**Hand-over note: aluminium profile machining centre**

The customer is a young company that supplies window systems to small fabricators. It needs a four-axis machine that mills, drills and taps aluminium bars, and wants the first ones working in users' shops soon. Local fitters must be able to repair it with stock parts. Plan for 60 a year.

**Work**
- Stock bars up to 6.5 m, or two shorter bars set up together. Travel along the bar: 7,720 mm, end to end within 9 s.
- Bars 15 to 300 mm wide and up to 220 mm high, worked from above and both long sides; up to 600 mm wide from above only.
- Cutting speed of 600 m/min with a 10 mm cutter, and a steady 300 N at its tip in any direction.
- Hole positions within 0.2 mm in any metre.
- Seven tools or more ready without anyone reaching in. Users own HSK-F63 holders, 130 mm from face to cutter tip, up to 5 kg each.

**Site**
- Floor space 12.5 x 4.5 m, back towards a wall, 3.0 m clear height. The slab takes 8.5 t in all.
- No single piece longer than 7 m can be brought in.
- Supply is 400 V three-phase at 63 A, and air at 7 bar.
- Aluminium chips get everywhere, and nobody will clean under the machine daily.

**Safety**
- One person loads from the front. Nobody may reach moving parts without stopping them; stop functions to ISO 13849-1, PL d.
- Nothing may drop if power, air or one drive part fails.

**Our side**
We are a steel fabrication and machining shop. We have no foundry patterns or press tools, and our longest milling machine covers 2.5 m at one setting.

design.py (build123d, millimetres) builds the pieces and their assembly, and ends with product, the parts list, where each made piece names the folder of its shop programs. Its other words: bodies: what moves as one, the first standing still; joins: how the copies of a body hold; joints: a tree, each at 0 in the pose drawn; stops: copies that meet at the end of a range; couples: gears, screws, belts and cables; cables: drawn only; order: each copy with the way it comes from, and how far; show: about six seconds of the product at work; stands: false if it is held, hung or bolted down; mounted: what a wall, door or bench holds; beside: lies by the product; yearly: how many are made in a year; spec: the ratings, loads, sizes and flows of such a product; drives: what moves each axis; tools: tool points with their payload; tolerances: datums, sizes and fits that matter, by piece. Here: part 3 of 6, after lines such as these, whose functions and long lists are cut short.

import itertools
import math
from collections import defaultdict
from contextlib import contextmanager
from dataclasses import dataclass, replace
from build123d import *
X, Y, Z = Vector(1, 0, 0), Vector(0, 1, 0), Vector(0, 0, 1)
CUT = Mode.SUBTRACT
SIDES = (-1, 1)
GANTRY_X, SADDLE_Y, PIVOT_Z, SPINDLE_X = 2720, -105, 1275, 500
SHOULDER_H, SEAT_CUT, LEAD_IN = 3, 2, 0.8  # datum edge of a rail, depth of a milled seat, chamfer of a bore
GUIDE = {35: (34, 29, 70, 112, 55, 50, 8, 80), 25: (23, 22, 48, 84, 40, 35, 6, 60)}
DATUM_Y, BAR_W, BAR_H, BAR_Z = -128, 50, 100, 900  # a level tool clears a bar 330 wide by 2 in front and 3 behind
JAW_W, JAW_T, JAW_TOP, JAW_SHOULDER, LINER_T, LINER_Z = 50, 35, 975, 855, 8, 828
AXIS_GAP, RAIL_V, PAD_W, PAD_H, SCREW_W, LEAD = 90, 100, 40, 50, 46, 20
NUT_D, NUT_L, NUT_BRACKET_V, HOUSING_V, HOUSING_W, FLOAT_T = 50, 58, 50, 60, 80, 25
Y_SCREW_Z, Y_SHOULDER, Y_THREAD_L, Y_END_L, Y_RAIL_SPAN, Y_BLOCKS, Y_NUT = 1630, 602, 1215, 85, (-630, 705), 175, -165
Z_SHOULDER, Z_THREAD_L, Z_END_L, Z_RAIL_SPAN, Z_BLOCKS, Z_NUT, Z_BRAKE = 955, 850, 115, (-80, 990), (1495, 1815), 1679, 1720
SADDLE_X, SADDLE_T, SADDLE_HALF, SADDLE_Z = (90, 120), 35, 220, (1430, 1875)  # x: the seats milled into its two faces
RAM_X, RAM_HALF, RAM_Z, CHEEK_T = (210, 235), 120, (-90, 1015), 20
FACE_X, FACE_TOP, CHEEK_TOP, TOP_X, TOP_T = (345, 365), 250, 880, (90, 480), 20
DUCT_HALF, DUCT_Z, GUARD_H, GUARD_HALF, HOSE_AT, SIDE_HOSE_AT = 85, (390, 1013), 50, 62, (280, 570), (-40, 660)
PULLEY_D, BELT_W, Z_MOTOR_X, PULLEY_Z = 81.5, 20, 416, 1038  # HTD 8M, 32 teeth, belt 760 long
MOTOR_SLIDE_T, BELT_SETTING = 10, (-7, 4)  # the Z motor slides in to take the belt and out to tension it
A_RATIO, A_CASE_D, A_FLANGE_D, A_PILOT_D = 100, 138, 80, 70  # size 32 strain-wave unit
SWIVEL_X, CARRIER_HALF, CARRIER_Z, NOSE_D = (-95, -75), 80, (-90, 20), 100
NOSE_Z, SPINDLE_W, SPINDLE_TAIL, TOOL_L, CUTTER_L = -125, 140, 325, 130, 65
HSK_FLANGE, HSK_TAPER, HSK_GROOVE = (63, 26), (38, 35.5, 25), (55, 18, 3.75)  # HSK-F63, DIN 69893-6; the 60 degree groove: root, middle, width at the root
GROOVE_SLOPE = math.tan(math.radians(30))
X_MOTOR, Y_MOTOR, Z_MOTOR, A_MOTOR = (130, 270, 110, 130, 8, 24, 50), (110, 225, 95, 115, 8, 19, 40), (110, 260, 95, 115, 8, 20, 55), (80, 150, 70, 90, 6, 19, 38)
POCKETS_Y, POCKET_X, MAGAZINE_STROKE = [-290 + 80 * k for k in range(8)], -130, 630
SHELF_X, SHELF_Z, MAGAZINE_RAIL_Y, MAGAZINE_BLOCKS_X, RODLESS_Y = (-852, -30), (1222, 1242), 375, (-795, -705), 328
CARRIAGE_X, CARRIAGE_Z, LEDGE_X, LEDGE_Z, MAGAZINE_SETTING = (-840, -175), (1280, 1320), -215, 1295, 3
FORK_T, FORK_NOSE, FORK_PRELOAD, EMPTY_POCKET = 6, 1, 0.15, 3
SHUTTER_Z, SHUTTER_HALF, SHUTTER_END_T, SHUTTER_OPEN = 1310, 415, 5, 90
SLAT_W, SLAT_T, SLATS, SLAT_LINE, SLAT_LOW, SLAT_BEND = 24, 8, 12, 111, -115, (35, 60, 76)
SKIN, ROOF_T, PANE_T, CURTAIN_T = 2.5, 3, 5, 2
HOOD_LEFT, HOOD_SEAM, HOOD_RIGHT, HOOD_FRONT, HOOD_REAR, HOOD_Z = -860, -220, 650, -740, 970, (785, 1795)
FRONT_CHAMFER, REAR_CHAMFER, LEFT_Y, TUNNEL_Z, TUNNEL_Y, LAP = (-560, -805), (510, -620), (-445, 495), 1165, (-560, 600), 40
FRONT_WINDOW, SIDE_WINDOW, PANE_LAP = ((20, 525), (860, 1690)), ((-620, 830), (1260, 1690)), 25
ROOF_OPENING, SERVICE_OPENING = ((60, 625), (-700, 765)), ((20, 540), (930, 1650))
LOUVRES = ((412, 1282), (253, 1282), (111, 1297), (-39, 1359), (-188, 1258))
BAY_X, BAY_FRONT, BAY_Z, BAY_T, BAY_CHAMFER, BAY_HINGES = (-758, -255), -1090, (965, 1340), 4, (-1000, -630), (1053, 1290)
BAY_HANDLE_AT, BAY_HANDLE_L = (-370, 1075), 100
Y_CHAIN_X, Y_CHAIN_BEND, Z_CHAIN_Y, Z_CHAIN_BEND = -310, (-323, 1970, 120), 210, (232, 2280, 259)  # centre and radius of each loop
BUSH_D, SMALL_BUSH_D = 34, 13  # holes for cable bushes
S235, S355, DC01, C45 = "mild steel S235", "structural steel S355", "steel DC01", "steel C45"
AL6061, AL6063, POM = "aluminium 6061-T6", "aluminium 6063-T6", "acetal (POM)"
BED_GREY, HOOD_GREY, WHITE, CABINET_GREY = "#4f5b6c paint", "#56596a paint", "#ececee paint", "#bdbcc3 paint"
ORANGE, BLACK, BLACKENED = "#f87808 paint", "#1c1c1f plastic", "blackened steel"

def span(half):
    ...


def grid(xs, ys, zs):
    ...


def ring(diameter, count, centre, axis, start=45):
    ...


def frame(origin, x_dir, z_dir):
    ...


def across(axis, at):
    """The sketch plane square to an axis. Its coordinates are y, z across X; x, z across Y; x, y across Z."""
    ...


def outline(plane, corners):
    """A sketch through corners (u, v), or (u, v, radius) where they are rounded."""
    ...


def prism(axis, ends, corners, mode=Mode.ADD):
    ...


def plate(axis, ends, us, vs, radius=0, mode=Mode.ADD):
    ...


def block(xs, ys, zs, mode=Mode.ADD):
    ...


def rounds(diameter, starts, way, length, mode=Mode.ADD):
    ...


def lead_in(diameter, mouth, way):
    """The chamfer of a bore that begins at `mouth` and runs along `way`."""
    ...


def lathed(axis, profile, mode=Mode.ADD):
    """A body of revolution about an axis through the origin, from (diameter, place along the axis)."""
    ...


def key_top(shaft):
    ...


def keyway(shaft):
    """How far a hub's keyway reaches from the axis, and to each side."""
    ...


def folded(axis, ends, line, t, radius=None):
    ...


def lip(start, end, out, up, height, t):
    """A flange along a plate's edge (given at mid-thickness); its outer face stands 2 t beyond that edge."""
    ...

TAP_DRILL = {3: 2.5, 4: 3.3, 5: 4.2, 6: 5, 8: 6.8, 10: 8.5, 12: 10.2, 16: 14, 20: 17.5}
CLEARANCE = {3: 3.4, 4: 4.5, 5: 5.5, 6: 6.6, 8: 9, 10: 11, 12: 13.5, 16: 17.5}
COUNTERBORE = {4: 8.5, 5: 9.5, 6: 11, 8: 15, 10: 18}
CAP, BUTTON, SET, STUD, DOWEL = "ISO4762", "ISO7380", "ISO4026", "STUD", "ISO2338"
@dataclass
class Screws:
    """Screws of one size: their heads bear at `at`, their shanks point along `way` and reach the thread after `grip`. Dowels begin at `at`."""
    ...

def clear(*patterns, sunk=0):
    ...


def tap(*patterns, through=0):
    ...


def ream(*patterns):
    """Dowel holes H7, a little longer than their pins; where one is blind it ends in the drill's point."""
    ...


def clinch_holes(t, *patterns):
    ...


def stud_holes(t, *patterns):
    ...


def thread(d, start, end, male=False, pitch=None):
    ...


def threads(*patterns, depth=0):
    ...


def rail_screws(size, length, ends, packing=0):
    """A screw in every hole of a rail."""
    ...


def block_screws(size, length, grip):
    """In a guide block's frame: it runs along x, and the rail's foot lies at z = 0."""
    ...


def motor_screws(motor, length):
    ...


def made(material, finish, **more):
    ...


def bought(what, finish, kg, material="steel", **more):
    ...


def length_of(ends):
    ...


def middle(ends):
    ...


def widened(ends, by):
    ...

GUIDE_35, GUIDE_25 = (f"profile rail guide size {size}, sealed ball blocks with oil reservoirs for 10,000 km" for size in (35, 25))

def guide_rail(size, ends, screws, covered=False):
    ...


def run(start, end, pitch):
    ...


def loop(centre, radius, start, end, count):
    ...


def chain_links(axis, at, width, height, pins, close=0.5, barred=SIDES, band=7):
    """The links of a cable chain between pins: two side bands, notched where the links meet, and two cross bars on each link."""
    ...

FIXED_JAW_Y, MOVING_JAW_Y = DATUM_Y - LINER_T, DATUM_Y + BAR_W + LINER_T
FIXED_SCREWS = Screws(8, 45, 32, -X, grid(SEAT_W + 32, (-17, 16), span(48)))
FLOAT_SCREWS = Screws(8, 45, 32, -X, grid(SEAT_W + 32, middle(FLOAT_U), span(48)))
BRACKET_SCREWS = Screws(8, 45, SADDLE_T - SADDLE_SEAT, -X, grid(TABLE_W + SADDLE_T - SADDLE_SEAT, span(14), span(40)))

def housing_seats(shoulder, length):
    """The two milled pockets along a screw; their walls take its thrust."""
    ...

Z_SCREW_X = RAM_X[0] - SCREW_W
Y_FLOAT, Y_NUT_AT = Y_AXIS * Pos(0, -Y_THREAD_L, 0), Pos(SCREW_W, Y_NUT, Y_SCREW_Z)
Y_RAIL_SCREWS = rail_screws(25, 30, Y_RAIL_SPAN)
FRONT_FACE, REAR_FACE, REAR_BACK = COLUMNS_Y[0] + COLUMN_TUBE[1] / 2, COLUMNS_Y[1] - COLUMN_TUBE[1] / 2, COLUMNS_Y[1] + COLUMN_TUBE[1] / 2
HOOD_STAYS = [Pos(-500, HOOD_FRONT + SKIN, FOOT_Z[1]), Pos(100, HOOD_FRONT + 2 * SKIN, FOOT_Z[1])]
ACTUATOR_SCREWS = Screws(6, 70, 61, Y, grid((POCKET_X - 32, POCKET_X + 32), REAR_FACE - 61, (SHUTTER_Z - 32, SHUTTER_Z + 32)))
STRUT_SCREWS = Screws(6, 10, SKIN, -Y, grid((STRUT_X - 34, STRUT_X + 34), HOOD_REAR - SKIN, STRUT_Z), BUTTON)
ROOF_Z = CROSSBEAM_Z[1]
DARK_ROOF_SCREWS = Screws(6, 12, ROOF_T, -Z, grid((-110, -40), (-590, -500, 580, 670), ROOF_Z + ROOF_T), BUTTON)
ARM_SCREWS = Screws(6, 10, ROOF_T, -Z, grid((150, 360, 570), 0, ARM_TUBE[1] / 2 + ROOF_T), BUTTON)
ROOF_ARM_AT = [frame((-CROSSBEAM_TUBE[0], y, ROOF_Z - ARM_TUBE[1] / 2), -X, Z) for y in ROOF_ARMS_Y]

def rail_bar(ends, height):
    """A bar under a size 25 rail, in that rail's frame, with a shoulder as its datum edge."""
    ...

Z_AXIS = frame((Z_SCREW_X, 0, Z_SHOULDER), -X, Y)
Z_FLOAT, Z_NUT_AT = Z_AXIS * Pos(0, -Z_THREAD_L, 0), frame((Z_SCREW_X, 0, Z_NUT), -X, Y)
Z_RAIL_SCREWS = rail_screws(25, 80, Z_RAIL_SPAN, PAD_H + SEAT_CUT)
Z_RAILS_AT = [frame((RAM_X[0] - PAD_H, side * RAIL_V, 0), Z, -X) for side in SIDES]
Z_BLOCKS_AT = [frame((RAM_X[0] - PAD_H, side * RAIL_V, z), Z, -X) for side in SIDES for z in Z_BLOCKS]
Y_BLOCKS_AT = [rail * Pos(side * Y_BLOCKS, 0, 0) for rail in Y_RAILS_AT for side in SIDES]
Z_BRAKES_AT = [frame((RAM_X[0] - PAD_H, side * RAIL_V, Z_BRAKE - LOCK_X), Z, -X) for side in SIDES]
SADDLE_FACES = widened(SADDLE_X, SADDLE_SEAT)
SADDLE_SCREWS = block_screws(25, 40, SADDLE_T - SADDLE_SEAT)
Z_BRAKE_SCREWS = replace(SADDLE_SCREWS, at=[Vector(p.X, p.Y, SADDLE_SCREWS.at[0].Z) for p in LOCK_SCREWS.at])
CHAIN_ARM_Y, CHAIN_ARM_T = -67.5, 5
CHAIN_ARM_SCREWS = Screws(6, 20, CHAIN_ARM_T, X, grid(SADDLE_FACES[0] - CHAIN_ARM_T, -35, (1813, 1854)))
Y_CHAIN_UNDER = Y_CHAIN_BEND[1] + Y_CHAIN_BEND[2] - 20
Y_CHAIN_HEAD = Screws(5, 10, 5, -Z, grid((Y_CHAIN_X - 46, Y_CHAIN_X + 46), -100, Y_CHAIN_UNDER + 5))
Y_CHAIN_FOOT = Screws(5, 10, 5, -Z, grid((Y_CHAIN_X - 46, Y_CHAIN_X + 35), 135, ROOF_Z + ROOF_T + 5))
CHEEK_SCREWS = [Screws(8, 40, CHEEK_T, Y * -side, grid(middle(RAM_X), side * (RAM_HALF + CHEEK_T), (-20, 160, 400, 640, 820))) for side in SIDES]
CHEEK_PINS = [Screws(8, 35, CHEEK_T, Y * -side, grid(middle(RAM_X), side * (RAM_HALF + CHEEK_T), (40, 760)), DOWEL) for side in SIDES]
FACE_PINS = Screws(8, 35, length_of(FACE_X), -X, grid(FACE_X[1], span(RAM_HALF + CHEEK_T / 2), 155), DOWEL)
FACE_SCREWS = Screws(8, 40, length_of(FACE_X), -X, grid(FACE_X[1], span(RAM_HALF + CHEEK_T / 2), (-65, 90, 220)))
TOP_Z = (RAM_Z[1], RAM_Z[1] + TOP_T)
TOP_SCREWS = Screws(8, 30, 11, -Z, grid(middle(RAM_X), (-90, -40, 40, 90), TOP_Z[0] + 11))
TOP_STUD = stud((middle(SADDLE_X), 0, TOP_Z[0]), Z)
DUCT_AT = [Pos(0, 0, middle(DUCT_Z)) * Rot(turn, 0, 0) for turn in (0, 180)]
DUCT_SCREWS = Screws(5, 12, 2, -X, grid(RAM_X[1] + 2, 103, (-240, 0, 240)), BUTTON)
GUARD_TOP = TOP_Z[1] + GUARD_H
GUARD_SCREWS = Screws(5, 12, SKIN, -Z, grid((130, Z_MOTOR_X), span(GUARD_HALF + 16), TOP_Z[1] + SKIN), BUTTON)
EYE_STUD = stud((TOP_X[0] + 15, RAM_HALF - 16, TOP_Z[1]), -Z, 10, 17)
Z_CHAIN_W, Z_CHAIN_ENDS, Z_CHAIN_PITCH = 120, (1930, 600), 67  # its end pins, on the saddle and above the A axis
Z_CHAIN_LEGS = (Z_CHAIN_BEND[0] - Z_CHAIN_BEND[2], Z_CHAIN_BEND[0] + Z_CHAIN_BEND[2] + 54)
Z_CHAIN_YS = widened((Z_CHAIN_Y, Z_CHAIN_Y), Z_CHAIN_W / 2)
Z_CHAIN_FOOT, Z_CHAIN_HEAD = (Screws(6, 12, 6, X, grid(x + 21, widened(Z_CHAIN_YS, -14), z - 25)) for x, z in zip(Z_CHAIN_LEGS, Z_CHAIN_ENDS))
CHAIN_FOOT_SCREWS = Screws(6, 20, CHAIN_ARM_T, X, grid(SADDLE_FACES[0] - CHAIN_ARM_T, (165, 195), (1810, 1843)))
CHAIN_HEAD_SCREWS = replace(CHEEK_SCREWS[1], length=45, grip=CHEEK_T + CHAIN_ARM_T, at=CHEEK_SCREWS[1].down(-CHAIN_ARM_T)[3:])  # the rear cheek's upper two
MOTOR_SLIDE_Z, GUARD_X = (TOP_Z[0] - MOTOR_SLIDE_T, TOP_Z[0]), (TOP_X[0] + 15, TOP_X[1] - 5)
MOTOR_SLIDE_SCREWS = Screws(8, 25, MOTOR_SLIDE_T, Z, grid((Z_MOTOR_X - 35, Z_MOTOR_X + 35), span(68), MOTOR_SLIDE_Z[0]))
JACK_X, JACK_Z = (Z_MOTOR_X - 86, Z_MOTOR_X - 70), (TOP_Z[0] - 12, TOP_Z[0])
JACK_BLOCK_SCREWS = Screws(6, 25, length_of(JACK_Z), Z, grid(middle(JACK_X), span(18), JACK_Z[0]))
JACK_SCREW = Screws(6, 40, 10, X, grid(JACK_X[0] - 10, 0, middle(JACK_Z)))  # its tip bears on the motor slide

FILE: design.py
Z_MOTOR_AT, A_MOTOR_AT = frame((Z_MOTOR_X, 0, MOTOR_SLIDE_Z[0]), -X, Z), frame((FACE_X[0], 0, 0), Z, X)
A_CASE_X = (FACE_X[1], FACE_X[1] + 35)
A_HUB_SCREW = Screws(6, 16, 0, -Z, grid(A_CASE_X[0] + 8, 0, key_top(A_MOTOR[5]) + 16), SET)
REDUCER_SCREWS = Screws(6, 45, 28, -X, ring(122, 8, (A_CASE_X[0] + 28, 0, 0), X, 22.5))


@made(AL6061, "aluminium")
def make_saddle_plate():
    (low, top), (_, _, width, length, *_) = SADDLE_Z, GUIDE[25]
    half = [(RAM_HALF + 15, low, 10), (SADDLE_HALF, low + 50, 10), (SADDLE_HALF, top - 40, 10), (SADDLE_HALF - 40, top, 10)]
    back, front = zip(SADDLE_FACES, SADDLE_X)
    with BuildPart() as saddle:  # blocks and nut brackets are located in milled seats
        prism(X, SADDLE_FACES, half + [(-y, z, r) for y, z, r in half[::-1]])
        for side, z in itertools.product(SIDES, (Y_SCREW_Z - RAIL_V, Y_SCREW_Z + RAIL_V)):
            plate(X, back, sorted((side * (Y_BLOCKS - length / 2 - 7), side * (SADDLE_HALF + 10))), widened((z, z), width / 2 + 0.02), 6.5, CUT)
        for side in SIDES:
            block(front, widened((side * RAIL_V, side * RAIL_V), width / 2 + 0.02), SADDLE_Z, CUT)
        plate(X, back, widened((Y_NUT, Y_NUT), NUT_L / 2 + 0.02), widened((Y_SCREW_Z, Y_SCREW_Z), NUT_BRACKET_V + 8), 6.5, CUT)
        plate(X, front[::-1], span(NUT_BRACKET_V + 8), widened((Z_NUT, Z_NUT), NUT_L / 2 + 0.02), 6.5, CUT)
        clear(SADDLE_SCREWS.moved(*Y_BLOCKS_AT), SADDLE_SCREWS.moved(*Z_BLOCKS_AT), Z_BRAKE_SCREWS.moved(*Z_BRAKES_AT), BRACKET_SCREWS.moved(Y_NUT_AT), BRACKET_SCREWS.moved(Z_NUT_AT))
        tap(CHAIN_ARM_SCREWS, CHAIN_FOOT_SCREWS)
    return saddle.part


@made(S235, "#1c1c1f paint")
def make_chain_arm():
    t, y = CHAIN_ARM_T, CHAIN_ARM_Y
    root, top, left, right = SADDLE_FACES[0] - 2 * t, Y_CHAIN_UNDER - 2 * t, Y_CHAIN_X - 60, Y_CHAIN_X + 60
    with BuildPart() as arm:  # reaches from the saddle over the crossbeam to the Y chain
        prism(Y, (y - t / 2, y + t / 2), [(root, 1795), (root, 1872), (right + 35, 1860, 20), (right, 1900, 20), (right, top), (left, top), (left, 1835, 55), (right + 15, 1835, 10), (right + 50, 1795, 10)])
        plate(Y, (y - t / 2, y + t / 2), (left + 16, right - 22), (1860, top - 16), 38, CUT)
        lip((root, y, 1797), (root, y, 1870), X, Y, 55, t)
        lip((left + 2, y, top), (right - 2, y, top), Z, -Y, 80, t)
        clear(CHAIN_ARM_SCREWS)
        tap(Y_CHAIN_HEAD, through=t)
    return arm.part


Y_CHAIN = "cable chain 120 x 40, polyamide, with end brackets"


@bought(Y_CHAIN, BLACK, 1.2, "PA6")
def make_Y_chain_run():
    floor = ROOF_Z + ROOF_T
    with BuildPart() as chain:
        block((Y_CHAIN_X - 59, Y_CHAIN_X + 59), (90, 150), (floor, floor + 5))
        clear(Y_CHAIN_FOOT)
        chain_links(X, Y_CHAIN_X, 120, 40, run((-500, floor + 20), (110, floor + 20), 67), barred=[-1])
    return chain.part


@bought(Y_CHAIN, BLACK, 1.1, "PA6")
def make_Y_chain_loop():
    y, z, radius = Y_CHAIN_BEND
    with BuildPart() as chain:
        block((Y_CHAIN_X - 59, Y_CHAIN_X + 59), (-140, -85), (Y_CHAIN_UNDER, Y_CHAIN_UNDER + 5))
        clear(Y_CHAIN_HEAD)
        chain_links(X, Y_CHAIN_X, 120, 40, [(y + 60, z - radius)] + loop((y, z), radius, 270, 90, 7) + run((y, z + radius), (-120, z + radius), 66)[1:])
    return chain.part


Z_CHAIN = "cable chain 120 x 50, radius 260, 1,570 long, polyamide, with end brackets"


def z_chain_bracket(screws):
    x, _, z = screws.at[0]
    block((x, x + screws.grip), widened(Z_CHAIN_YS, -1), (z - 15, z + 55))
    clear(screws)


@bought(Z_CHAIN, "#2c2c33 plastic", 2.6, "PA6")
def make_Z_chain():
    x, z, radius = Z_CHAIN_BEND
    with BuildPart() as chain:  # its leg on the saddle, and its bend
        z_chain_bracket(Z_CHAIN_FOOT)
        chain_links(Y, Z_CHAIN_Y, Z_CHAIN_W, 50, run((x - radius, Z_CHAIN_ENDS[0]), (x - radius, z), Z_CHAIN_PITCH) + loop((x, z), radius, 180, 0, 12)[1:], 0.7)
    return chain.part


@bought(Z_CHAIN, "#2c2c33 plastic", 0.9, "PA6")
def make_Z_chain_run():
    x = Z_CHAIN_LEGS[1]
    with BuildPart() as chain:  # its leg on the ram, behind the duct
        z_chain_bracket(Z_CHAIN_HEAD)
        chain_links(Y, Z_CHAIN_Y, Z_CHAIN_W, 50, run((x, Z_CHAIN_ENDS[1]), (x, Z_CHAIN_BEND[1] - PIVOT_Z), Z_CHAIN_PITCH), 0.7, barred=[-1])
    return chain.part


@made(S235, "#1c1c1f paint")
def make_saddle_bracket():
    t = CHAIN_ARM_T
    root, leg, step = SADDLE_FACES[0] - t / 2, Z_CHAIN_FOOT.down(Z_CHAIN_FOOT.grip + t / 2)[0].X, SADDLE_Z[1] - 7
    with BuildPart() as bracket:  # holds the Z chain's fixed end
        folded(Y, Z_CHAIN_YS, [(root, ROOF_Z + 15), (root, step), (leg, step), (leg, Z_CHAIN_ENDS[0] + 60)], t)
        clear(CHAIN_FOOT_SCREWS)
        tap(Z_CHAIN_FOOT, through=t)
    return bracket.part


@made(S235, "#1c1c1f paint")
def make_ram_bracket():
    t, y = CHAIN_ARM_T, RAM_HALF + CHEEK_T
    edge, low, high = Z_CHAIN_HEAD.down(Z_CHAIN_HEAD.grip - t)[0].X, Z_CHAIN_ENDS[1] - 50, Z_CHAIN_ENDS[1] + 80
    with BuildPart() as bracket:  # holds the Z chain's moving end
        prism(Y, (y, y + t), [(RAM_X[0], low + 60, 8), (RAM_X[0] + 60, low, 8), (edge, low), (edge, high), (RAM_X[0] + 35, 840, 8), (RAM_X[0], 840, 8)])
        lip((edge, y + t / 2, low + 2), (edge, y + t / 2, high - 2), X, Y, Z_CHAIN_YS[1] - y, t)
        clear(CHAIN_HEAD_SCREWS)
        tap(Z_CHAIN_HEAD, through=t)
    return bracket.part


@made(AL6061, "aluminium")
def make_ram_plate():
    seats = (RAM_X[0], RAM_X[0] + SEAT_CUT)
    with BuildPart() as ram:
        block(RAM_X, span(RAM_HALF), RAM_Z)
        half = [(48, -48, 10), (48, 70, 10), (28, 70, 6), (28, 140, 10)]
        prism(X, RAM_X, half + [(-y, z, r) for y, z, r in half[::-1]], CUT)  # room for the A motor and its cables
        for side in SIDES:  # the seats of ribs and housings are milled in one clamping
            block(seats, (side * (RAIL_V - PAD_W / 2), side * RAM_HALF), RAM_Z, CUT)
        for zs in housing_seats(Z_SHOULDER, Z_THREAD_L):
            plate(X, seats, span(HOUSING_V + 10), zs, 5.5, CUT)
        tap(Z_RAIL_SCREWS.moved(*Z_RAILS_AT), FIXED_SCREWS.moved(Z_AXIS), FLOAT_SCREWS.moved(Z_FLOAT), DUCT_SCREWS.moved(*DUCT_AT), through=length_of(RAM_X))
        tap(*CHEEK_SCREWS, TOP_SCREWS)
        ream(*CHEEK_PINS)
    return ram.part


@made(AL6061, "aluminium")
def make_ram_rib():
    with BuildPart() as rib:  # milled on both faces, since its height sets the nut on the screw's axis
        rail_bar(Z_RAIL_SPAN, PAD_H + SEAT_CUT)
        clear(Z_RAIL_SCREWS)
    return rib.part


@made(AL6061, "#f2f2f4 paint")
def make_ram_cheek():
    with BuildPart() as cheek:
        prism(Y, (RAM_HALF, RAM_HALF + CHEEK_T), [(RAM_X[0], RAM_Z[0]), (FACE_X[0], RAM_Z[0]), (FACE_X[0], FACE_TOP), (RAM_X[0] + 75, FACE_TOP + 150, 60), (RAM_X[0] + 35, CHEEK_TOP, 8), (RAM_X[0], CHEEK_TOP)])
        clear(CHEEK_SCREWS[1])
        tap(FACE_SCREWS)
        ream(CHEEK_PINS[1], FACE_PINS)
    return cheek.part


@made(AL6061, "aluminium")
def make_face_plate():
    with BuildPart() as face:
        plate(X, FACE_X, span(RAM_HALF + CHEEK_T), (RAM_Z[0], FACE_TOP), 3)
        rounds(A_PILOT_D, (FACE_X[0], 0, 0), X, length_of(FACE_X), CUT)
        for x, way in zip(FACE_X, (X, -X)):
            lead_in(A_PILOT_D, (x, 0, 0), way)
        plate(X, FACE_X, span(80), (120, 210), 15, CUT)  # reaches the A motor's plugs
        clear(FACE_SCREWS)
        ream(FACE_PINS)
        tap(REDUCER_SCREWS, motor_screws(A_MOTOR, 25).moved(A_MOTOR_AT), through=length_of(FACE_X))
    return face.part


@made(AL6061, "#e8e8ea paint")
def make_top_plate():
    with BuildPart() as top:
        plate(Z, TOP_Z, TOP_X, span(RAM_HALF), 10)
        rounds(30, (Z_SCREW_X, 0, TOP_Z[0]), Z, TOP_T, CUT)
        rounds(45, (Z_MOTOR_X, 0, TOP_Z[0]), Z, TOP_T, CUT)
        clear(TOP_SCREWS, sunk=TOP_T)
        tap(MOTOR_SLIDE_SCREWS, JACK_BLOCK_SCREWS, GUARD_SCREWS, TOP_STUD, EYE_STUD, through=TOP_T)
    return top.part


@bought("lifting eye bolt DIN 580 M10", BLACKENED, 0.11, threads=[thread(10, (0, 0, 0), (0, 0, -EYE_STUD.length), male=True)])
def make_lifting_eye():
    with BuildPart() as eye:
        lathed(Z, [(0, -EYE_STUD.length), (10, -EYE_STUD.length), (10, 0), (25, 0), (25, 4), (16, 8), (0, 8)])
        with Locations(Plane.YZ.shift_origin((0, 0, 23))):
            Torus(17.5, 5)
    return eye.part


@made(C45, BLACKENED)
def make_jack_block():
    with BuildPart() as jack:  # its screw tensions the belt and keeps the motor from creeping back
        block(JACK_X, span(26), JACK_Z)
        clear(JACK_BLOCK_SCREWS)
        tap(JACK_SCREW, through=length_of(JACK_X))
    return jack.part


@made(S235, BLACKENED)
def make_motor_slide():
    with BuildPart() as mount:
        plate(Z, MOTOR_SLIDE_Z, (Z_MOTOR_X - 56, Z_MOTOR_X + 56), span(81), 6)
        rounds(Z_MOTOR[2], (Z_MOTOR_X, 0, MOTOR_SLIDE_Z[0]), Z, MOTOR_SLIDE_T, CUT)
        lead_in(Z_MOTOR[2], Z_MOTOR_AT.position, Z)
        for p in MOTOR_SLIDE_SCREWS.at:
            plate(Z, MOTOR_SLIDE_Z, (p.X - BELT_SETTING[1] - 4.5, p.X - BELT_SETTING[0] + 4.5), (p.Y - 4.5, p.Y + 4.5), 4, CUT)
        tap(motor_screws(Z_MOTOR, 20).moved(Z_MOTOR_AT), through=MOTOR_SLIDE_T)
    return mount.part


@made(DC01, WHITE)
def make_belt_guard():
    low, top, half = TOP_Z[1] + SKIN / 2, GUARD_TOP - SKIN / 2, GUARD_HALF + SKIN / 2
    with BuildPart() as guard:
        folded(X, GUARD_X, [(-half - 26, low), (-half, low), (-half, top), (half, top), (half, low), (half + 26, low)], SKIN)
        clear(GUARD_SCREWS)
    return guard.part


@made(DC01, WHITE)
def make_guard_end():
    top = GUARD_TOP - SKIN
    with BuildPart() as end:
        prism(X, span(SKIN / 2), [(-GUARD_HALF, TOP_Z[1]), (GUARD_HALF, TOP_Z[1]), (GUARD_HALF, top, SKIN), (-GUARD_HALF, top, SKIN)])
    return end.part

@made(DC01, "#a3a2ac paint")
def make_duct_half():
    with BuildPart() as duct:
        folded(Z, span(length_of(DUCT_Z) / 2), [(RAM_X[1] + 1, RAM_HALF - 2), (RAM_X[1] + 1, DUCT_HALF - 1), (TOP_X[1] - 1, DUCT_HALF - 1), (TOP_X[1] - 1, 0.3)], 2)
        rounds(BUSH_D, (HOSE_AT[0], DUCT_HALF, middle(DUCT_Z) - HOSE_AT[1]), -Y, 2, CUT)
        rounds(SMALL_BUSH_D, (TOP_X[1], -SIDE_HOSE_AT[0], middle(DUCT_Z) - SIDE_HOSE_AT[1]), -X, 2, CUT)
        clear(DUCT_SCREWS)
    return duct.part


# ================================================================ A axis and spindle

REDUCER = "strain wave reducer size 32, 100:1, with cross-roller output bearing and lip seal"
FLANGE_X = SPINDLE_X + SWIVEL_X[0] + 3
SWIVEL_SCREWS = Screws(8, 25, 8, -X, ring(60, 6, (SWIVEL_X[0] + 11, 0, 0), X, 0))
CARRIER_SCREWS = Screws(8, 100, 84, -X, grid(SWIVEL_X[1] + 84, span(67), (-70, 0)))
CARRIER_PINS = Screws(8, 24, 12, X, grid(SWIVEL_X[1] - 12, span(67), -35), DOWEL)
SPINDLE_SCREWS = Screws(8, 100, 80, Z, grid(span(55), span(45), CARRIER_Z[1] - 80))
SPRAY_SCREWS = Screws(5, 25, 15, Y, grid(span(18), -CARRIER_HALF - 15, -35))
SPINDLE = "motor spindle 400 V 11 kW, 24,000 rpm, HSK-F63, air-cooled, with spring drawbar, pneumatic release, three sensors and purge air"
SOCKETS_Y, SOCKET_X, SOCKET_Z, HANGING_X = (-34, 0, 34), 83, 95, 106  # the leads hang past the terminal box, 12 inside the roof's opening


@bought(REDUCER, BLACKENED, 1.9)
def make_reducer():
    start, end = A_CASE_X
    with BuildPart() as case:  # circular spline and outer bearing ring
        lathed(X, [(56.1, start - 5), (A_PILOT_D - 0.04, start - 5), (A_PILOT_D - 0.04, start), (A_CASE_D, start), (A_CASE_D, end), (A_FLANGE_D + 0.1, end), (A_FLANGE_D + 0.1, end - 4.9),
                   (100.1, end - 4.9), (100.1, end - 15.1), (56.1, end - 15.1), (56.1, start + 12.1), (62.1, start + 12.1), (62.1, start + 3.9), (56.1, start + 3.9)])
        rounds(7, A_HUB_SCREW.at, Z, A_CASE_D / 2, CUT)  # reaches the hub's screw
        clear(REDUCER_SCREWS, sunk=8)
    return case.part


@bought(REDUCER, "steel", 1, threads=threads(SWIVEL_SCREWS.moved(Pos(SPINDLE_X, 0, 0))))
def make_reducer_flange():
    end = A_CASE_X[1]
    with BuildPart() as flange:  # flexspline and inner bearing ring
        lathed(X, [(0, end - 15), (100, end - 15), (100, end - 5), (A_FLANGE_D - 0.04, end - 5), (A_FLANGE_D - 0.04, FLANGE_X), (0, FLANGE_X)])
        tap(SWIVEL_SCREWS.moved(Pos(SPINDLE_X, 0, 0)), through=SWIVEL_SCREWS.threaded)
    return flange.part


@bought(REDUCER, "steel", 0.3, threads=threads(A_HUB_SCREW, depth=16))
def make_wave_generator():
    start = A_CASE_X[0]
    with BuildPart() as hub:  # with the hub for the motor
        lathed(X, [(A_MOTOR[5], start - 4), (56, start - 4), (56, start + 4), (62, start + 4), (62, start + 12), (56, start + 12), (56, start + 19.5), (A_MOTOR[5], start + 19.5)])
        block((start - 4, start + 20), *keyway(A_MOTOR[5])[::-1], CUT)
        rounds(A_HUB_SCREW.d, (start + 8, 0, 0), Z, 35, CUT)
    return hub.part


@made(AL6061, "aluminium")
def make_swivel_plate():
    with BuildPart() as swivel:
        prism(X, SWIVEL_X, [(-CARRIER_HALF, CARRIER_Z[0], 3), (CARRIER_HALF, CARRIER_Z[0], 3), (CARRIER_HALF, 80, 45), (-CARRIER_HALF, 80, 45)])
        rounds(A_FLANGE_D, (SWIVEL_X[0], 0, 0), X, 3, CUT)
        lead_in(A_FLANGE_D, (SWIVEL_X[0], 0, 0), X)
        clear(SWIVEL_SCREWS, sunk=10)
        rounds(CARRIER_PINS.d, CARRIER_PINS.down(CARRIER_PINS.grip), -X, length_of(SWIVEL_X), CUT)  # right through: the carrier is screwed on and reamed with it from the back
        tap(CARRIER_SCREWS, through=length_of(SWIVEL_X))
    return swivel.part


@made(AL6061, "aluminium")
def make_spindle_carrier():
    with BuildPart() as carrier:
        block((SWIVEL_X[1], SPINDLE_W / 2 + 1), span(CARRIER_HALF), CARRIER_Z)
        rounds(NOSE_D, (0, 0, CARRIER_Z[0]), Z, length_of(CARRIER_Z), CUT)
        lead_in(NOSE_D, (0, 0, CARRIER_Z[1]), -Z)
        clear(CARRIER_SCREWS, SPINDLE_SCREWS, sunk=70)
        ream(CARRIER_PINS)
        tap(SPRAY_SCREWS)
    return carrier.part


@bought(SPINDLE, "aluminium", 24, "aluminium", threads=threads(SPINDLE_SCREWS))
def make_spindle():
    half, seat_z = SPINDLE_W / 2, CARRIER_Z[1]
    with BuildPart() as case:
        lathed(Z, [(0, NOSE_Z + 7), (80, NOSE_Z + 7), (90, NOSE_Z + 12), (90, CARRIER_Z[0] - 8), (NOSE_D - 4, CARRIER_Z[0] - 8), (NOSE_D - 0.1, CARRIER_Z[0] - 5), (NOSE_D - 0.1, seat_z), (0, seat_z)])
        plate(Z, (seat_z, SPINDLE_TAIL - 55), span(half), span(half), 8)
        plate(Z, (SPINDLE_TAIL - 55, SPINDLE_TAIL), span(half - 8), span(half - 8), 12)  # fan and release cylinder
        for z in (75, 190):  # seams of the front bearing seat and the stator
            block(span(half), span(half), (z, z + 2), CUT)
            plate(Z, (z, z + 2), span(half - 1.5), span(half - 1.5), 8)
        plate(X, (half - 1, half + 27), span(55), (SOCKET_Z + 45, 255), 5)  # terminal box
        rounds(24, grid(SOCKET_X, SOCKETS_Y, SOCKET_Z), Z, 46)
        plate(X, (half - 1, half + 0.8), span(42), (seat_z + 8, seat_z + 50), 3)  # rating plate
        rounds(12, grid(half - 1, span(54), seat_z + 30), X, 13)  # push-in elbows for purge air and taper cleaning
        rounds(9, grid(half + 6.5, span(54), seat_z + 30), -Z, 20)
        block(span(40), (-half - 8, -half + 1), (90, 200))  # valves for release and purge air, on their manifold
        for x in (-25, 0, 25):
            block((x - 11, x + 11), (-half - 22, -half - 7), (90, 165))
            block((x - 9, x + 9), (-half - 20, -half - 7), (165, 196))
        rounds(13, grid((-25, 0, 25), -half - 12, 72), Z, 19)
        lathed(Z, [(0, NOSE_Z), (55.1, NOSE_Z), (55.1, 59.9), (71, 59.9), (71, 200.1), (35.1, 200.1), (35.1, 261), (0, 261)], CUT)
        tap(SPINDLE_SCREWS)
    return case.part


@bought(SPINDLE, "chrome", 5)
def make_spindle_shaft():
    wide, narrow, length = HSK_TAPER
    with BuildPart() as shaft:  # with its cage rotor, and the HSK-F63 socket
        lathed(Z, [(wide, NOSE_Z), (HSK_FLANGE[0], NOSE_Z), (HSK_FLANGE[0], NOSE_Z + 6.5), (55, NOSE_Z + 6.5), (55, 60), (70, 60), (70, 200), (35, 200), (35, 260), (0, 260),
                   (0, NOSE_Z + length + 2), (narrow, NOSE_Z + length + 2), (narrow, NOSE_Z + length)])
    return shaft.part


@bought("tool holder HSK-F63 with ER collet, nut and 10 mm router cutter", "chrome", 0.9)
def make_tool():
    (wide, narrow, length), (flange, thick), (groove, level, root) = HSK_TAPER, HSK_FLANGE, HSK_GROOVE
    nut, mouth = CUTTER_L - TOOL_L, root + (flange - groove) * GROOVE_SLOPE
    with BuildPart() as tool:  # origin on the face that meets the spindle
        lathed(Z, [(0, 4), (28, 4), (28, length), (narrow, length), (wide, 0), (flange, 0),
                   (flange, mouth / 2 - level), (groove, root / 2 - level), (groove, -root / 2 - level), (flange, -mouth / 2 - level), (flange, -thick),
                   (44, -thick), (44, -38), (32, -42), (32, nut + 20), (40, nut + 20), (40, nut + 3), (34, nut), (10, nut), (10, -TOOL_L), (0, -TOOL_L)])
        for side in SIDES:  # flutes
            block((side * 2, side * 6), (0, side * 6), (-TOOL_L, 30 - TOOL_L), CUT)
    return tool.part


@bought("minimum-quantity spray head with two nozzles", "aluminium", 0.2, "aluminium")
def make_spray_head():
    y = -CARRIER_HALF
    with BuildPart() as head:
        plate(Y, (y - 15, y), span(32), (-70, -20), 3)
        rounds(11, grid(0, y - 8, -21), Z, 22)
        rounds(6, grid(span(22), y - 8, -69), -Z, 13)
        rounds(4, grid(span(22), y - 8, -79), Vector(0, 1, -2), 11)  # no lower than the carrier: the magazine's tools pass under it
        clear(SPRAY_SCREWS)
    return head.part


# ================================================================ magazine and shutter

MAGAZINE_RAIL_SPAN = (CARRIAGE_X[0], SHELF_X[1])
MAGAZINE_RAILS_AT = [Pos(0, side * MAGAZINE_RAIL_Y, SHELF_Z[1] - SEAT_CUT) for side in SIDES]
MAGAZINE_BLOCKS_AT = [rail * Pos(x, 0, 0) for rail in MAGAZINE_RAILS_AT for x in MAGAZINE_BLOCKS_X]
MAGAZINE_RAIL_SCREWS = rail_screws(25, 25, MAGAZINE_RAIL_SPAN)
CARRIAGE_SCREWS = block_screws(25, 40, 33)
RODLESS_X, RODLESS_TOP, SLIDER_X = (SHELF_X[0] + 2, -60), SHELF_Z[1] + 28, -770
RODLESS_SCREWS = Screws(6, 30, 20, -Z, grid(widened(RODLESS_X, -9), RODLESS_Y, SHELF_Z[1] + 20))
SLIDER_SCREWS = Screws(6, 25, LEDGE_Z - CARRIAGE_Z[0], -Z, grid((SLIDER_X - 40, SLIDER_X + 40), RODLESS_Y, LEDGE_Z))
FORKS_AT = [Pos(POCKET_X, y, LEDGE_Z) for y in POCKETS_Y]
FORK_SCREWS = Screws(5, 20, FORK_T, -Z, grid(-66, span(22), FORK_T))
TOOL_Z = FORK_T / 2 + HSK_GROOVE[1]
SHUTTER_AT = Pos(POCKET_X, 0, SHUTTER_Z)
FLANGE_SCREWS = Screws(5, 12, SHUTTER_END_T, Y, ring(36, 4, (0, SHUTTER_HALF, 0), Y))
RODLESS, ACTUATOR = "double-acting rodless pneumatic cylinder, bore 25, stroke 630, cushioned, with two end switches", "pneumatic double-vane actuator, 10 N m, 90 degrees, with a switch for open"


def slat_places():
    """Middle and lean of each slat, up the front and over the bend."""
    x, z, radius = SLAT_BEND
    straight, bend = z - SLAT_LOW, math.pi * radius / 2
    pitch = (straight + bend + 15) / SLATS
    for k in range(SLATS):
        s = (k + 0.5) * pitch - straight
        turn = min(max(s, 0), bend) / radius
        yield x + radius * math.cos(turn) - max(s - bend, 0), z + radius * math.sin(turn) + min(s, 0), math.degrees(turn)


SLAT_SCREWS = [Screws(4, 16, SHUTTER_END_T, Y * -side, [Vector(x, side * (SHUTTER_HALF + SHUTTER_END_T), z) for x, z, _ in slat_places()], BUTTON) for side in SIDES]


@made(S355, WHITE)
def make_shelf():
    (left, right), root, tongue = SHELF_X, -120, SHUTTER_HALF - 7
    with BuildPart() as shelf:  # the rails' seats are milled after welding
        prism(Z, SHELF_Z, [(left, -490, 10), (-215, -490, 10), (-215, FRONT_FACE, 6), (root, FRONT_FACE), (root, -tongue, 6), (right, -tongue, 6), (right, -335, 6), (-180, -335, 6), (-180, 305, 6),
                           (right, 305, 6), (right, tongue, 6), (root, tongue, 6), (root, REAR_FACE), (-215, REAR_FACE, 6), (-215, 490, 3), (left, 490, 10)])
        for ys in ((-310, -30), (10, 270)):
            plate(Z, SHELF_Z, (left + 70, -250), ys, 30, CUT)
        for rail in MAGAZINE_RAILS_AT:
            block(SHELF_X, widened((rail.position.Y, rail.position.Y), GUIDE[25][0] / 2 + 0.1), (rail.position.Z, SHELF_Z[1]), CUT)
        tap(MAGAZINE_RAIL_SCREWS.moved(*MAGAZINE_RAILS_AT), RODLESS_SCREWS, through=length_of(SHELF_Z))
    return shelf.part


@bought(GUIDE_25, "steel", 2.6)
def make_magazine_rail():
    return guide_rail(25, MAGAZINE_RAIL_SPAN, MAGAZINE_RAIL_SCREWS)


@bought(GUIDE_25, "steel", 4.3)
def make_Y_rail():
    return guide_rail(25, Y_RAIL_SPAN, Y_RAIL_SCREWS)


@bought(GUIDE_25, "steel", 3.4)
def make_Z_rail():
    return guide_rail(25, Z_RAIL_SPAN, Z_RAIL_SCREWS)


@bought("rail hole cap 11", "#1f8a5a plastic", 0.0004, "POM")
def make_rail_cap():
    with BuildPart() as cap:
        rounds(COUNTERBORE[6], (0, 0, GUIDE[25][1]), -Z, 2.5)
    return cap.part


@bought(RODLESS, "aluminium", 1.9, "aluminium")
def make_rodless_cylinder():
    way = (SLIDER_X - 60, SLIDER_X + 60 + MAGAZINE_STROKE)
    with BuildPart() as barrel:
        block(RODLESS_X, (RODLESS_Y - 20, RODLESS_Y + 20), (SHELF_Z[1], RODLESS_TOP))
        block(way, (RODLESS_Y - 14.05, RODLESS_Y + 14.05), (RODLESS_TOP - 22.05, RODLESS_TOP - 5.95), CUT)
        block(way, (RODLESS_Y - 6.05, RODLESS_Y + 6.05), (RODLESS_TOP - 10, RODLESS_TOP), CUT)
        clear(RODLESS_SCREWS, sunk=10)
    return barrel.part


@bought(RODLESS, "black anodised aluminium", 0.35, "aluminium", threads=threads(SLIDER_SCREWS))
def make_rodless_slider():
    xs = (SLIDER_X - 60, SLIDER_X + 60)
    with BuildPart() as slider:
        block(xs, (RODLESS_Y - 14, RODLESS_Y + 14), (RODLESS_TOP - 22, RODLESS_TOP - 6))
        block(xs, (RODLESS_Y - 6, RODLESS_Y + 6), (RODLESS_TOP - 6, RODLESS_TOP + 1))
        block(xs, (RODLESS_Y - 19, RODLESS_Y + 19), (RODLESS_TOP + 0.5, CARRIAGE_Z[0]))
        tap(SLIDER_SCREWS)
    return slider.part


@made(AL6061, "aluminium")
def make_magazine_carriage():
    (left, right), (low, top), wing = CARRIAGE_X, CARRIAGE_Z, MAGAZINE_BLOCKS_X[1] + 50
    with BuildPart() as carriage:  # eight tools of 5 kg lower the forks by 0.4, a third of what their grooves lead in
        prism(Z, CARRIAGE_Z, [(left, -402, 8), (wing, -402, 30), (right, -335, 8), (right, 335, 8), (wing, 402, 30), (left, 402, 8)])
        block((LEDGE_X, right), span(402), (LEDGE_Z, top), CUT)
        for ys in ((-290, -25), (25, 280)):
            plate(Z, CARRIAGE_Z, (left + 70, right - 80), ys, 30, CUT)
        for p in SLIDER_SCREWS.at:  # slots, in which the pockets are set on the spindle's axis with the cylinder at its end
            for zs, half in (((low, LEDGE_Z), CLEARANCE[6] / 2), ((LEDGE_Z, top), 6)):
                plate(Z, zs, widened((p.X, p.X), half + MAGAZINE_SETTING), (p.Y - half, p.Y + half), half - 0.1, CUT)
        clear(CARRIAGE_SCREWS.moved(*MAGAZINE_BLOCKS_AT), sunk=top - low)
        tap(FORK_SCREWS.moved(*FORKS_AT), through=LEDGE_Z - low)
    return carriage.part


@made(POM, BLACK)
def make_tool_fork():
    bore = round(HSK_GROOVE[0] + (FORK_T - HSK_GROOVE[2]) / GROOVE_SLOPE, 1)  # where the groove is as wide as the fork is thick
    mouth = bore / 2 - FORK_NOSE
    nose = math.sqrt((bore / 2 - FORK_PRELOAD) ** 2 - mouth ** 2)
    with BuildPart() as fork:  # its arms spring over the holder's groove, whose flanks centre it, and their noses stay pressed on it
        prism(Z, (0, FORK_T), [(-80, -38, 5), (22, -38, 2), (22, 38, 2), (-80, 38, 5)])
        rounds(bore + 0.1, (0, 0, 0), Z, FORK_T, CUT)
        for side in SIDES:
            prism(Z, (0, FORK_T), [(0, side * (bore / 2 + 0.5)), (nose, side * mouth), (nose + 5, side * mouth), (nose + 5, side * (bore / 2 + 0.5))])
        prism(Z, (0, FORK_T), [(0, -mouth), (10, -mouth), (23, -mouth - 4), (23, mouth + 4), (10, mouth), (0, mouth)], CUT)
        clear(FORK_SCREWS)
    return fork.part


@made(AL6063, "aluminium")
def make_slat():
    with BuildPart() as slat:
        plate(Y, span(SHUTTER_HALF), span(SLAT_T / 2), span(SLAT_W / 2), 1.5)
        for side in SIDES:
            plate(Y, span(SHUTTER_HALF), span(SLAT_T / 2 - 1.8), sorted((side * 4, side * (SLAT_W / 2 - 1.8))), 0.8, CUT)
        rounds(TAP_DRILL[4], (0, -SHUTTER_HALF, 0), Y, 2 * SHUTTER_HALF, CUT)
        tap(*(replace(screws, at=[Vector(0, screws.at[0].Y, 0)]) for screws in SLAT_SCREWS))
    return slat.part


@made(S235, BED_GREY)
def make_shutter_end():
    _, z, radius = SLAT_BEND
    front, top = SLAT_LINE + 7, z + radius + 7
    with BuildPart() as end:
        prism(Y, (SHUTTER_HALF, SHUTTER_HALF + SHUTTER_END_T), [(-32, -32, 25), (40, -45, 20), (92, SLAT_LOW - 2, 6), (front, SLAT_LOW - 2, 6), (front, top, radius + 7), (12, top, 6), (-32, 25, 25)])
        rounds(16.1, (0, SHUTTER_HALF, 0), Y, SHUTTER_END_T, CUT)
        clear(SLAT_SCREWS[1], FLANGE_SCREWS)
    return end.part


@bought("shoulder screw ISO 7379 16 x 16, M12", BLACKENED, 0.06, threads=[thread(12, (0, FRONT_FACE, 0), (0, FRONT_FACE - 14, 0), male=True)])
def make_shutter_pivot():
    with BuildPart() as pivot:
        lathed(Y, [(0, FRONT_FACE - 14), (12, FRONT_FACE - 14), (12, FRONT_FACE), (16, FRONT_FACE), (16, FRONT_FACE + 16), (24, FRONT_FACE + 16), (24, FRONT_FACE + 25), (0, FRONT_FACE + 25)])
        extrude(outline(across(Y, FRONT_FACE + 25), loop((0, 0), 4.6, 0, 300, 5)), 5, dir=-Y, mode=CUT)
    return pivot.part


@bought(ACTUATOR, "aluminium", 1.2, "aluminium")
def make_shutter_actuator():
    face = REAR_FACE - 68
    with BuildPart() as case:  # about the shutter's axis
        plate(Y, (face, REAR_FACE), span(41), span(41), 4)
        lathed(Y, [(0, face), (30.1, face), (30.1, face + 14.9), (44.1, face + 14.9), (44.1, face + 50.1), (0, face + 50.1)], CUT)
        clear(ACTUATOR_SCREWS.moved(SHUTTER_AT.inverse()), sunk=8)
    return case.part


@bought(ACTUATOR, "steel", 0.5, threads=threads(FLANGE_SCREWS))
def make_actuator_flange():
    face, start = REAR_FACE - 68, SHUTTER_HALF + SHUTTER_END_T
    with BuildPart() as flange:
        lathed(Y, [(0, start - 4), (16, start - 4), (16, start), (50, start), (50, face - 0.5), (30, face - 0.5), (30, face + 15), (44, face + 15), (44, face + 50), (0, face + 50)])
        tap(FLANGE_SCREWS, through=FLANGE_SCREWS.threaded)
    return flange.part


# ================================================================ hood

WHITE_LEFT, DARK_FRONT, DARK_REAR, DARK_LEFT = HOOD_LEFT - SKIN, HOOD_FRONT + SKIN, HOOD_REAR - SKIN, HOOD_SEAM - LAP
RIGHT_INSIDE, RIM_Z, RIM_H = HOOD_RIGHT - SKIN, ROOF_Z - 15, 32
SEAM_Z, UPPER_Z = (830, 1130, 1430, 1730), (1200, 1450, 1730)


def skin_screws(way, xs, ys, zs, grip=SKIN, length=8):
    return Screws(5, length, grip, way, grid(xs, ys, zs), BUTTON)


def studs(way, at, grip):
    """Their heads lie flush in the wall's outer face, under the paint; their nuts bear after `grip`."""
    return Screws(5, 15, grip, way, at, STUD)


def round_pane(window, count):
    """Places for studs round a window, in the pane's lap."""
    (u0, u1), (v0, v1) = (widened(ends, PANE_LAP / 2) for ends in window)
    return [(u0 + (u1 - u0) * k / (count - 1), v) for k in range(count) for v in (v0, v1)] + [(u, (v0 + v1) / 2) for u in (u0, u1)]


FRONT_RIM = skin_screws(Y, (-760, -530, -300), HOOD_FRONT, RIM_Z)
REAR_RIM = skin_screws(-Y, (-570, -300), HOOD_REAR, RIM_Z)
LEFT_RIM = skin_screws(X, WHITE_LEFT, (-300, 20, 340), RIM_Z)
LEFT_SEAMS = [skin_screws(X, WHITE_LEFT, y, (1250, 1680)) for y in widened(LEFT_Y, -17)]
FRONT_SEAM = skin_screws(Y, HOOD_SEAM - 18, HOOD_FRONT, SEAM_Z)
REAR_SEAM = skin_screws(-Y, HOOD_SEAM - 18, HOOD_REAR, UPPER_Z)
DARK_FRONT_RIM = skin_screws(Y, (-150, 200, 550), DARK_FRONT, RIM_Z)
DARK_REAR_RIM = skin_screws(-Y, (-150, 200, 550), DARK_REAR, RIM_Z)
RIGHT_RIM = skin_screws(-X, HOOD_RIGHT, (-500, -50, 400, 850), RIM_Z)
RIGHT_FRONT = skin_screws(-X, HOOD_RIGHT + 2, DARK_FRONT + 22, SEAM_Z, SKIN + 2, 10)
RIGHT_REAR = skin_screws(-X, HOOD_RIGHT, DARK_REAR - 22, SEAM_Z)
STAY_WALL_SCREWS = skin_screws(Y, 0, -SKIN, 21)
FRONT_PANE_STUDS = studs(Y, [Vector(u, DARK_FRONT, v) for u, v in round_pane(FRONT_WINDOW, 2)], SKIN + PANE_T)
SIDE_PANE_STUDS = studs(-X, [Vector(HOOD_RIGHT, u, v) for u, v in round_pane(SIDE_WINDOW, 4)], SKIN + PANE_T)
SERVICE_SCREWS = Screws(5, 8, SKIN, -Y, [Vector(u, HOOD_REAR, v) for u, v in round_pane(SERVICE_OPENING, 2)], BUTTON)
PANE_HOLE = 6.6  # the long pane grows by 0.8 at each end in 20 K
CURTAIN_Z, CURTAIN_TOP, STRIP_T, STRIP_H = TUNNEL_Z + 18, TUNNEL_Z + 32, 3, 25
CURTAIN_HOLE = 7  # punched wide, since soft PVC holds no close pitch; the bar covers and clamps it
CURTAINS_Y, CURTAIN_HEM, OVER_WORK = ((-410, 450), widened(TUNNEL_Y, 10)), 860, BAR_Z + BAR_H + 5
LEFT_CURTAIN_STUDS = studs(X, grid(WHITE_LEFT, (-385, -115, 155, 425), CURTAIN_Z), SKIN + CURTAIN_T + STRIP_T)
RIGHT_CURTAIN_STUDS = studs(-X, grid(HOOD_RIGHT, (-540, -260, 20, 300, 580), CURTAIN_Z), SKIN + CURTAIN_T + STRIP_T)
ROOF_CABLE_HOLE = ((Y_CHAIN_X - 48, Y_CHAIN_X + 36), (210, 300), 10)

HINGE_OFF, HINGE_T = 7, 5
LEAF_SCREWS = Screws(5, 10, HINGE_T, Y, grid(-21, HINGE_OFF - HINGE_T, span(15)), BUTTON)
WING_SCREWS = replace(LEAF_SCREWS, at=grid(21, HINGE_OFF - HINGE_T, span(15)))
BAY_HINGE_AT = [Pos(BAY_X[0] - HINGE_OFF, HOOD_FRONT - HINGE_OFF, z) for z in BAY_HINGES]
BAY_WING_AT = [place * Rot(0, 0, -90) for place in BAY_HINGE_AT]
BAY_WING_SCREWS = replace(WING_SCREWS, length=16, grip=HINGE_T + BAY_T).moved(*BAY_WING_AT)
AIR_PLATE_X, AIR_PLATE_Z, AIR_PLATE_T = (-665, -395), (975, 1300), 6
AIR_PLATE_SCREWS = skin_screws(Y, widened(AIR_PLATE_X, -10), HOOD_FRONT - AIR_PLATE_T, widened(AIR_PLATE_Z, -10), AIR_PLATE_T, 12)
AIR_HOLE = ((-592, -466), (1255, 1288), 6)
EAR_T = 3


def ear_screws(height):
    """The two screws of a bought device that stands on z = 0 with an ear above and below."""
    return Screws(5, 8, EAR_T, -Z, grid(0, span(height / 2 + 9), EAR_T), BUTTON)


def eared(width, height, depth, radius=3):
    plate(Z, (0, depth), span(width / 2), span(height / 2), radius)
    plate(Z, (0, EAR_T), span(min(width / 2 - radius, 14)), span(height / 2 + 17), 2)
    clear(ear_screws(height))


def on_front(x, z, y=HOOD_FRONT - AIR_PLATE_T):
    return frame((x, y, z), X, -Y)


# name: place, height
AIR_DEVICES = {"Air service unit": (on_front(-612, 1180), 130), "Air shut off valve": (on_front(-612, 1040), 45), "Valve terminal": (on_front(-520, 1120), 190), "Oil tank": (on_front(-445, 1140), 200)}
BAY_CATCH_AT, BAY_CATCH_H = on_front(BAY_X[1] - BAY_T - 12, 1060, HOOD_FRONT), 45
CATCH_FACE = HOOD_FRONT - 26
STRIKER_SCREWS = Screws(5, 12, BAY_T + 2, -X, grid(BAY_X[1], CATCH_FACE - 22, (1048, 1072)), BUTTON)
BAY_HANDLE = on_front(*BAY_HANDLE_AT, BAY_FRONT)
BAY_HANDLE_SCREWS = Screws(5, 12, BAY_T, Z, grid(0, span(BAY_HANDLE_L / 2), -BAY_T), BUTTON)
HOOD_NUTS = {  # piece: its sheet, and the screws that hold in its clinch nuts
    "White roof": (ROOF_T, FRONT_RIM, REAR_RIM, LEFT_RIM, Y_CHAIN_FOOT),
    "Dark roof": (ROOF_T, DARK_FRONT_RIM, DARK_REAR_RIM, RIGHT_RIM),
    "Front cover": (SKIN, LEFT_SEAMS[0], LEAF_SCREWS.moved(*BAY_HINGE_AT), AIR_PLATE_SCREWS, ear_screws(BAY_CATCH_H).moved(BAY_CATCH_AT)),
    "Rear cover": (SKIN, LEFT_SEAMS[1]),
    "Window frame": (SKIN, FRONT_SEAM, RIGHT_FRONT),
    "Rear wall": (SKIN, REAR_SEAM, RIGHT_REAR, SERVICE_SCREWS),
}


@made(DC01, WHITE)
def make_white_roof():
    t, z = ROOF_T, ROOF_Z + ROOF_T / 2
    left, front, rear, right = HOOD_LEFT + 2 * t, HOOD_FRONT + SKIN + 2 * t, HOOD_REAR - SKIN - 2 * t, DARK_LEFT - 2
    with BuildPart() as roof:
        prism(Z, (ROOF_Z, ROOF_Z + t), [(right, front), (FRONT_CHAMFER[1] + 4, front), (left, FRONT_CHAMFER[0] + 4), (left, REAR_CHAMFER[0] - 4), (REAR_CHAMFER[1] + 3, rear), (right, rear)])
        lip((FRONT_CHAMFER[1] + 15, front, z), (right - 5, front, z), -Y, -Z, RIM_H, t)
        lip((REAR_CHAMFER[1] + 15, rear, z), (right - 5, rear, z), Y, -Z, RIM_H, t)
        lip((left, -400, z), (left, 440, z), -X, -Z, RIM_H, t)
        plate(Z, (ROOF_Z, ROOF_Z + t), *ROOF_CABLE_HOLE, CUT)
        clear(ARM_SCREWS.moved(*ROOF_ARM_AT))
        clinch_holes(*HOOD_NUTS["White roof"])
    return roof.part


@made(DC01, HOOD_GREY)
def make_dark_roof():
    t, z = ROOF_T, ROOF_Z + ROOF_T / 2
    front, rear, right = DARK_FRONT + SKIN + 2 * t, DARK_REAR - SKIN - 2 * t, RIGHT_INSIDE - 2 * t
    with BuildPart() as roof:
        plate(Z, (ROOF_Z, ROOF_Z + t), (DARK_LEFT, right), (front, rear))
        plate(Z, (ROOF_Z, ROOF_Z + t), *ROOF_OPENING, 15, CUT)  # way of the ram, the Z chain, the spindle's tail and its leads
        lip((DARK_LEFT + 45, front, z), (right - 8, front, z), -Y, -Z, RIM_H, t)
        lip((DARK_LEFT + 45, rear, z), (right - 8, rear, z), Y, -Z, RIM_H, t)
        lip((right, front + 40, z), (right, rear - 40, z), X, -Z, RIM_H, t)
        clear(DARK_ROOF_SCREWS)
        clinch_holes(*HOOD_NUTS["Dark roof"])
    return roof.part


@made(DC01, WHITE)
def make_front_cover():
    x, y = HOOD_LEFT + SKIN / 2, HOOD_FRONT + SKIN / 2
    with BuildPart() as cover:
        folded(Z, HOOD_Z, [(x, LEFT_Y[0] + 30), (x, FRONT_CHAMFER[0]), (FRONT_CHAMFER[1], y), (HOOD_SEAM, y)], SKIN)
        block((x - SKIN, x + SKIN), (-525, LEFT_Y[0] + 30), (HOOD_Z[0], 840), CUT)  # passes the front shock absorber and its plate
        plate(Y, (y - SKIN, y + SKIN), *AIR_HOLE, CUT)
        clear(FRONT_RIM, FRONT_SEAM, STAY_WALL_SCREWS.moved(HOOD_STAYS[0]))
        clinch_holes(*HOOD_NUTS["Front cover"])
    return cover.part


@made(DC01, WHITE)
def make_rear_cover():
    x, y = HOOD_LEFT + SKIN / 2, HOOD_REAR - SKIN / 2
    with BuildPart() as cover:
        folded(Z, (TUNNEL_Z, HOOD_Z[1]), [(x, LEFT_Y[1] - 40), (x, REAR_CHAMFER[0]), (REAR_CHAMFER[1], y), (HOOD_SEAM, y)], SKIN)
        clear(REAR_RIM, REAR_SEAM)
        clinch_holes(*HOOD_NUTS["Rear cover"])
    return cover.part


@made(DC01, "#cfced4 paint")
def make_left_panel():
    with BuildPart() as panel:
        plate(X, (WHITE_LEFT, HOOD_LEFT), LEFT_Y, (TUNNEL_Z, HOOD_Z[1]), 3)
        for y, z in LOUVRES:
            plate(X, (WHITE_LEFT, HOOD_LEFT), (y - 45, y + 45), (z - 11, z + 11), 8, CUT)
        clear(LEFT_RIM, *LEFT_SEAMS)
        stud_holes(SKIN, LEFT_CURTAIN_STUDS)
    return panel.part


def dark_wall(y, inward):
    x, y = RIGHT_INSIDE - SKIN / 2, y + inward * SKIN / 2
    folded(Z, HOOD_Z, [(DARK_LEFT, y), (x, y), (x, y + inward * 36)], SKIN)


@made(DC01, HOOD_GREY)
def make_window_frame():
    with BuildPart() as wall:
        dark_wall(DARK_FRONT, 1)
        plate(Y, (DARK_FRONT, DARK_FRONT + SKIN), *FRONT_WINDOW, 5, CUT)
        clear(DARK_FRONT_RIM, STAY_WALL_SCREWS.moved(HOOD_STAYS[1]))
        clinch_holes(*HOOD_NUTS["Window frame"])
        stud_holes(SKIN, FRONT_PANE_STUDS)
    return wall.part


@made(DC01, HOOD_GREY)
def make_rear_wall():
    with BuildPart() as wall:
        dark_wall(DARK_REAR, -1)
        plate(Y, (DARK_REAR - SKIN, DARK_REAR), *SERVICE_OPENING, 15, CUT)
        clear(DARK_REAR_RIM, STRUT_SCREWS)
        clinch_holes(*HOOD_NUTS["Rear wall"])
    return wall.part


@made(DC01, HOOD_GREY)
def make_service_panel():
    with BuildPart() as panel:  # taken off, it gives a way to spindle, magazine, nuts and blocks
        plate(Y, (DARK_REAR, HOOD_REAR), *(widened(ends, PANE_LAP) for ends in SERVICE_OPENING), 10)
        clear(SERVICE_SCREWS)
    return panel.part


@made(DC01, HOOD_GREY)
def make_right_wall():
    xs = (RIGHT_INSIDE, HOOD_RIGHT)
    with BuildPart() as wall:
        plate(X, xs, (DARK_FRONT + 5, DARK_REAR - 5), HOOD_Z, 3)
        plate(X, xs, TUNNEL_Y, (HOOD_Z[0] - 20, TUNNEL_Z), 10, CUT)
        plate(X, xs, *SIDE_WINDOW, 10, CUT)
        clear(RIGHT_RIM, RIGHT_FRONT, RIGHT_REAR)
        stud_holes(SKIN, SIDE_PANE_STUDS, RIGHT_CURTAIN_STUDS)
    return wall.part


@made(DC01, ORANGE)
def make_edge_strip():
    with BuildPart() as edge:
        folded(Z, HOOD_Z, [(HOOD_RIGHT - 16, DARK_FRONT - 1), (HOOD_RIGHT + 1, DARK_FRONT - 1), (HOOD_RIGHT + 1, DARK_FRONT + 38)], 2)
        clear(RIGHT_FRONT)
    return edge.part


@made("PC", "clear")
def make_front_pane():
    with BuildPart() as pane:
        plate(Y, (DARK_FRONT + SKIN, DARK_FRONT + SKIN + PANE_T), *(widened(ends, PANE_LAP) for ends in FRONT_WINDOW), 6)
        rounds(PANE_HOLE, FRONT_PANE_STUDS.down(SKIN), FRONT_PANE_STUDS.way, PANE_T, CUT)
    return pane.part


@made("PC", "clear")
def make_side_pane():
    with BuildPart() as pane:
        plate(X, (RIGHT_INSIDE - PANE_T, RIGHT_INSIDE), *(widened(ends, PANE_LAP) for ends in SIDE_WINDOW), 6)
        rounds(PANE_HOLE, SIDE_PANE_STUDS.down(SKIN), SIDE_PANE_STUDS.way, PANE_T, CUT)
    return pane.part


def curtain(xs, ys, hems, screws):
    """Its strips end at one height before the work, and at another behind it."""
    count = round(length_of(ys) / 62)
    with BuildPart() as strips:
        corners = [(ys[1], CURTAIN_TOP), (ys[0], CURTAIN_TOP)]
        for k in range(count):
            left, right = (ys[0] + (length_of(ys) + 3) * (k + end) / count - 3 * end for end in (0, 1))
            over_work = right > FIXED_JAW_Y - JAW_T - 5 and left < MOVING_JAW_Y + 95
            low = OVER_WORK if over_work else hems[left > DATUM_Y]
            corners += [(left, TUNNEL_Z), (left, low), (right, low), (right, TUNNEL_Z)]
        prism(X, xs, corners)
        rounds(CURTAIN_HOLE, screws.down(SKIN), screws.way, CURTAIN_T, CUT)
    return strips.part


@bought("soft PVC strip curtain, 860 wide", "#9a98b4 plastic", 0.65, "PVC")
def make_left_curtain():
    return curtain((HOOD_LEFT, HOOD_LEFT + CURTAIN_T), CURTAINS_Y[0], (CURTAIN_HEM, CURTAIN_HEM), LEFT_CURTAIN_STUDS)


@bought("soft PVC strip curtain, 1,180 wide", "#b4b4c6 plastic", 0.75, "PVC")
def make_right_curtain():
    return curtain((RIGHT_INSIDE - CURTAIN_T, RIGHT_INSIDE), CURTAINS_Y[1], (OVER_WORK, CURTAIN_HEM), RIGHT_CURTAIN_STUDS)


def curtain_bar(x, ys, screws):
    with BuildPart() as bar:
        block((x, x + STRIP_T), ys, (CURTAIN_Z - STRIP_H / 2, CURTAIN_Z + STRIP_H / 2))
        clear(screws)
    return bar.part


@made(AL6061, "aluminium")
def make_left_curtain_bar():
    return curtain_bar(HOOD_LEFT + CURTAIN_T, CURTAINS_Y[0], LEFT_CURTAIN_STUDS)


@made(AL6061, "aluminium")
def make_right_curtain_bar():
    return curtain_bar(RIGHT_INSIDE - CURTAIN_T - STRIP_T, CURTAINS_Y[1], RIGHT_CURTAIN_STUDS)
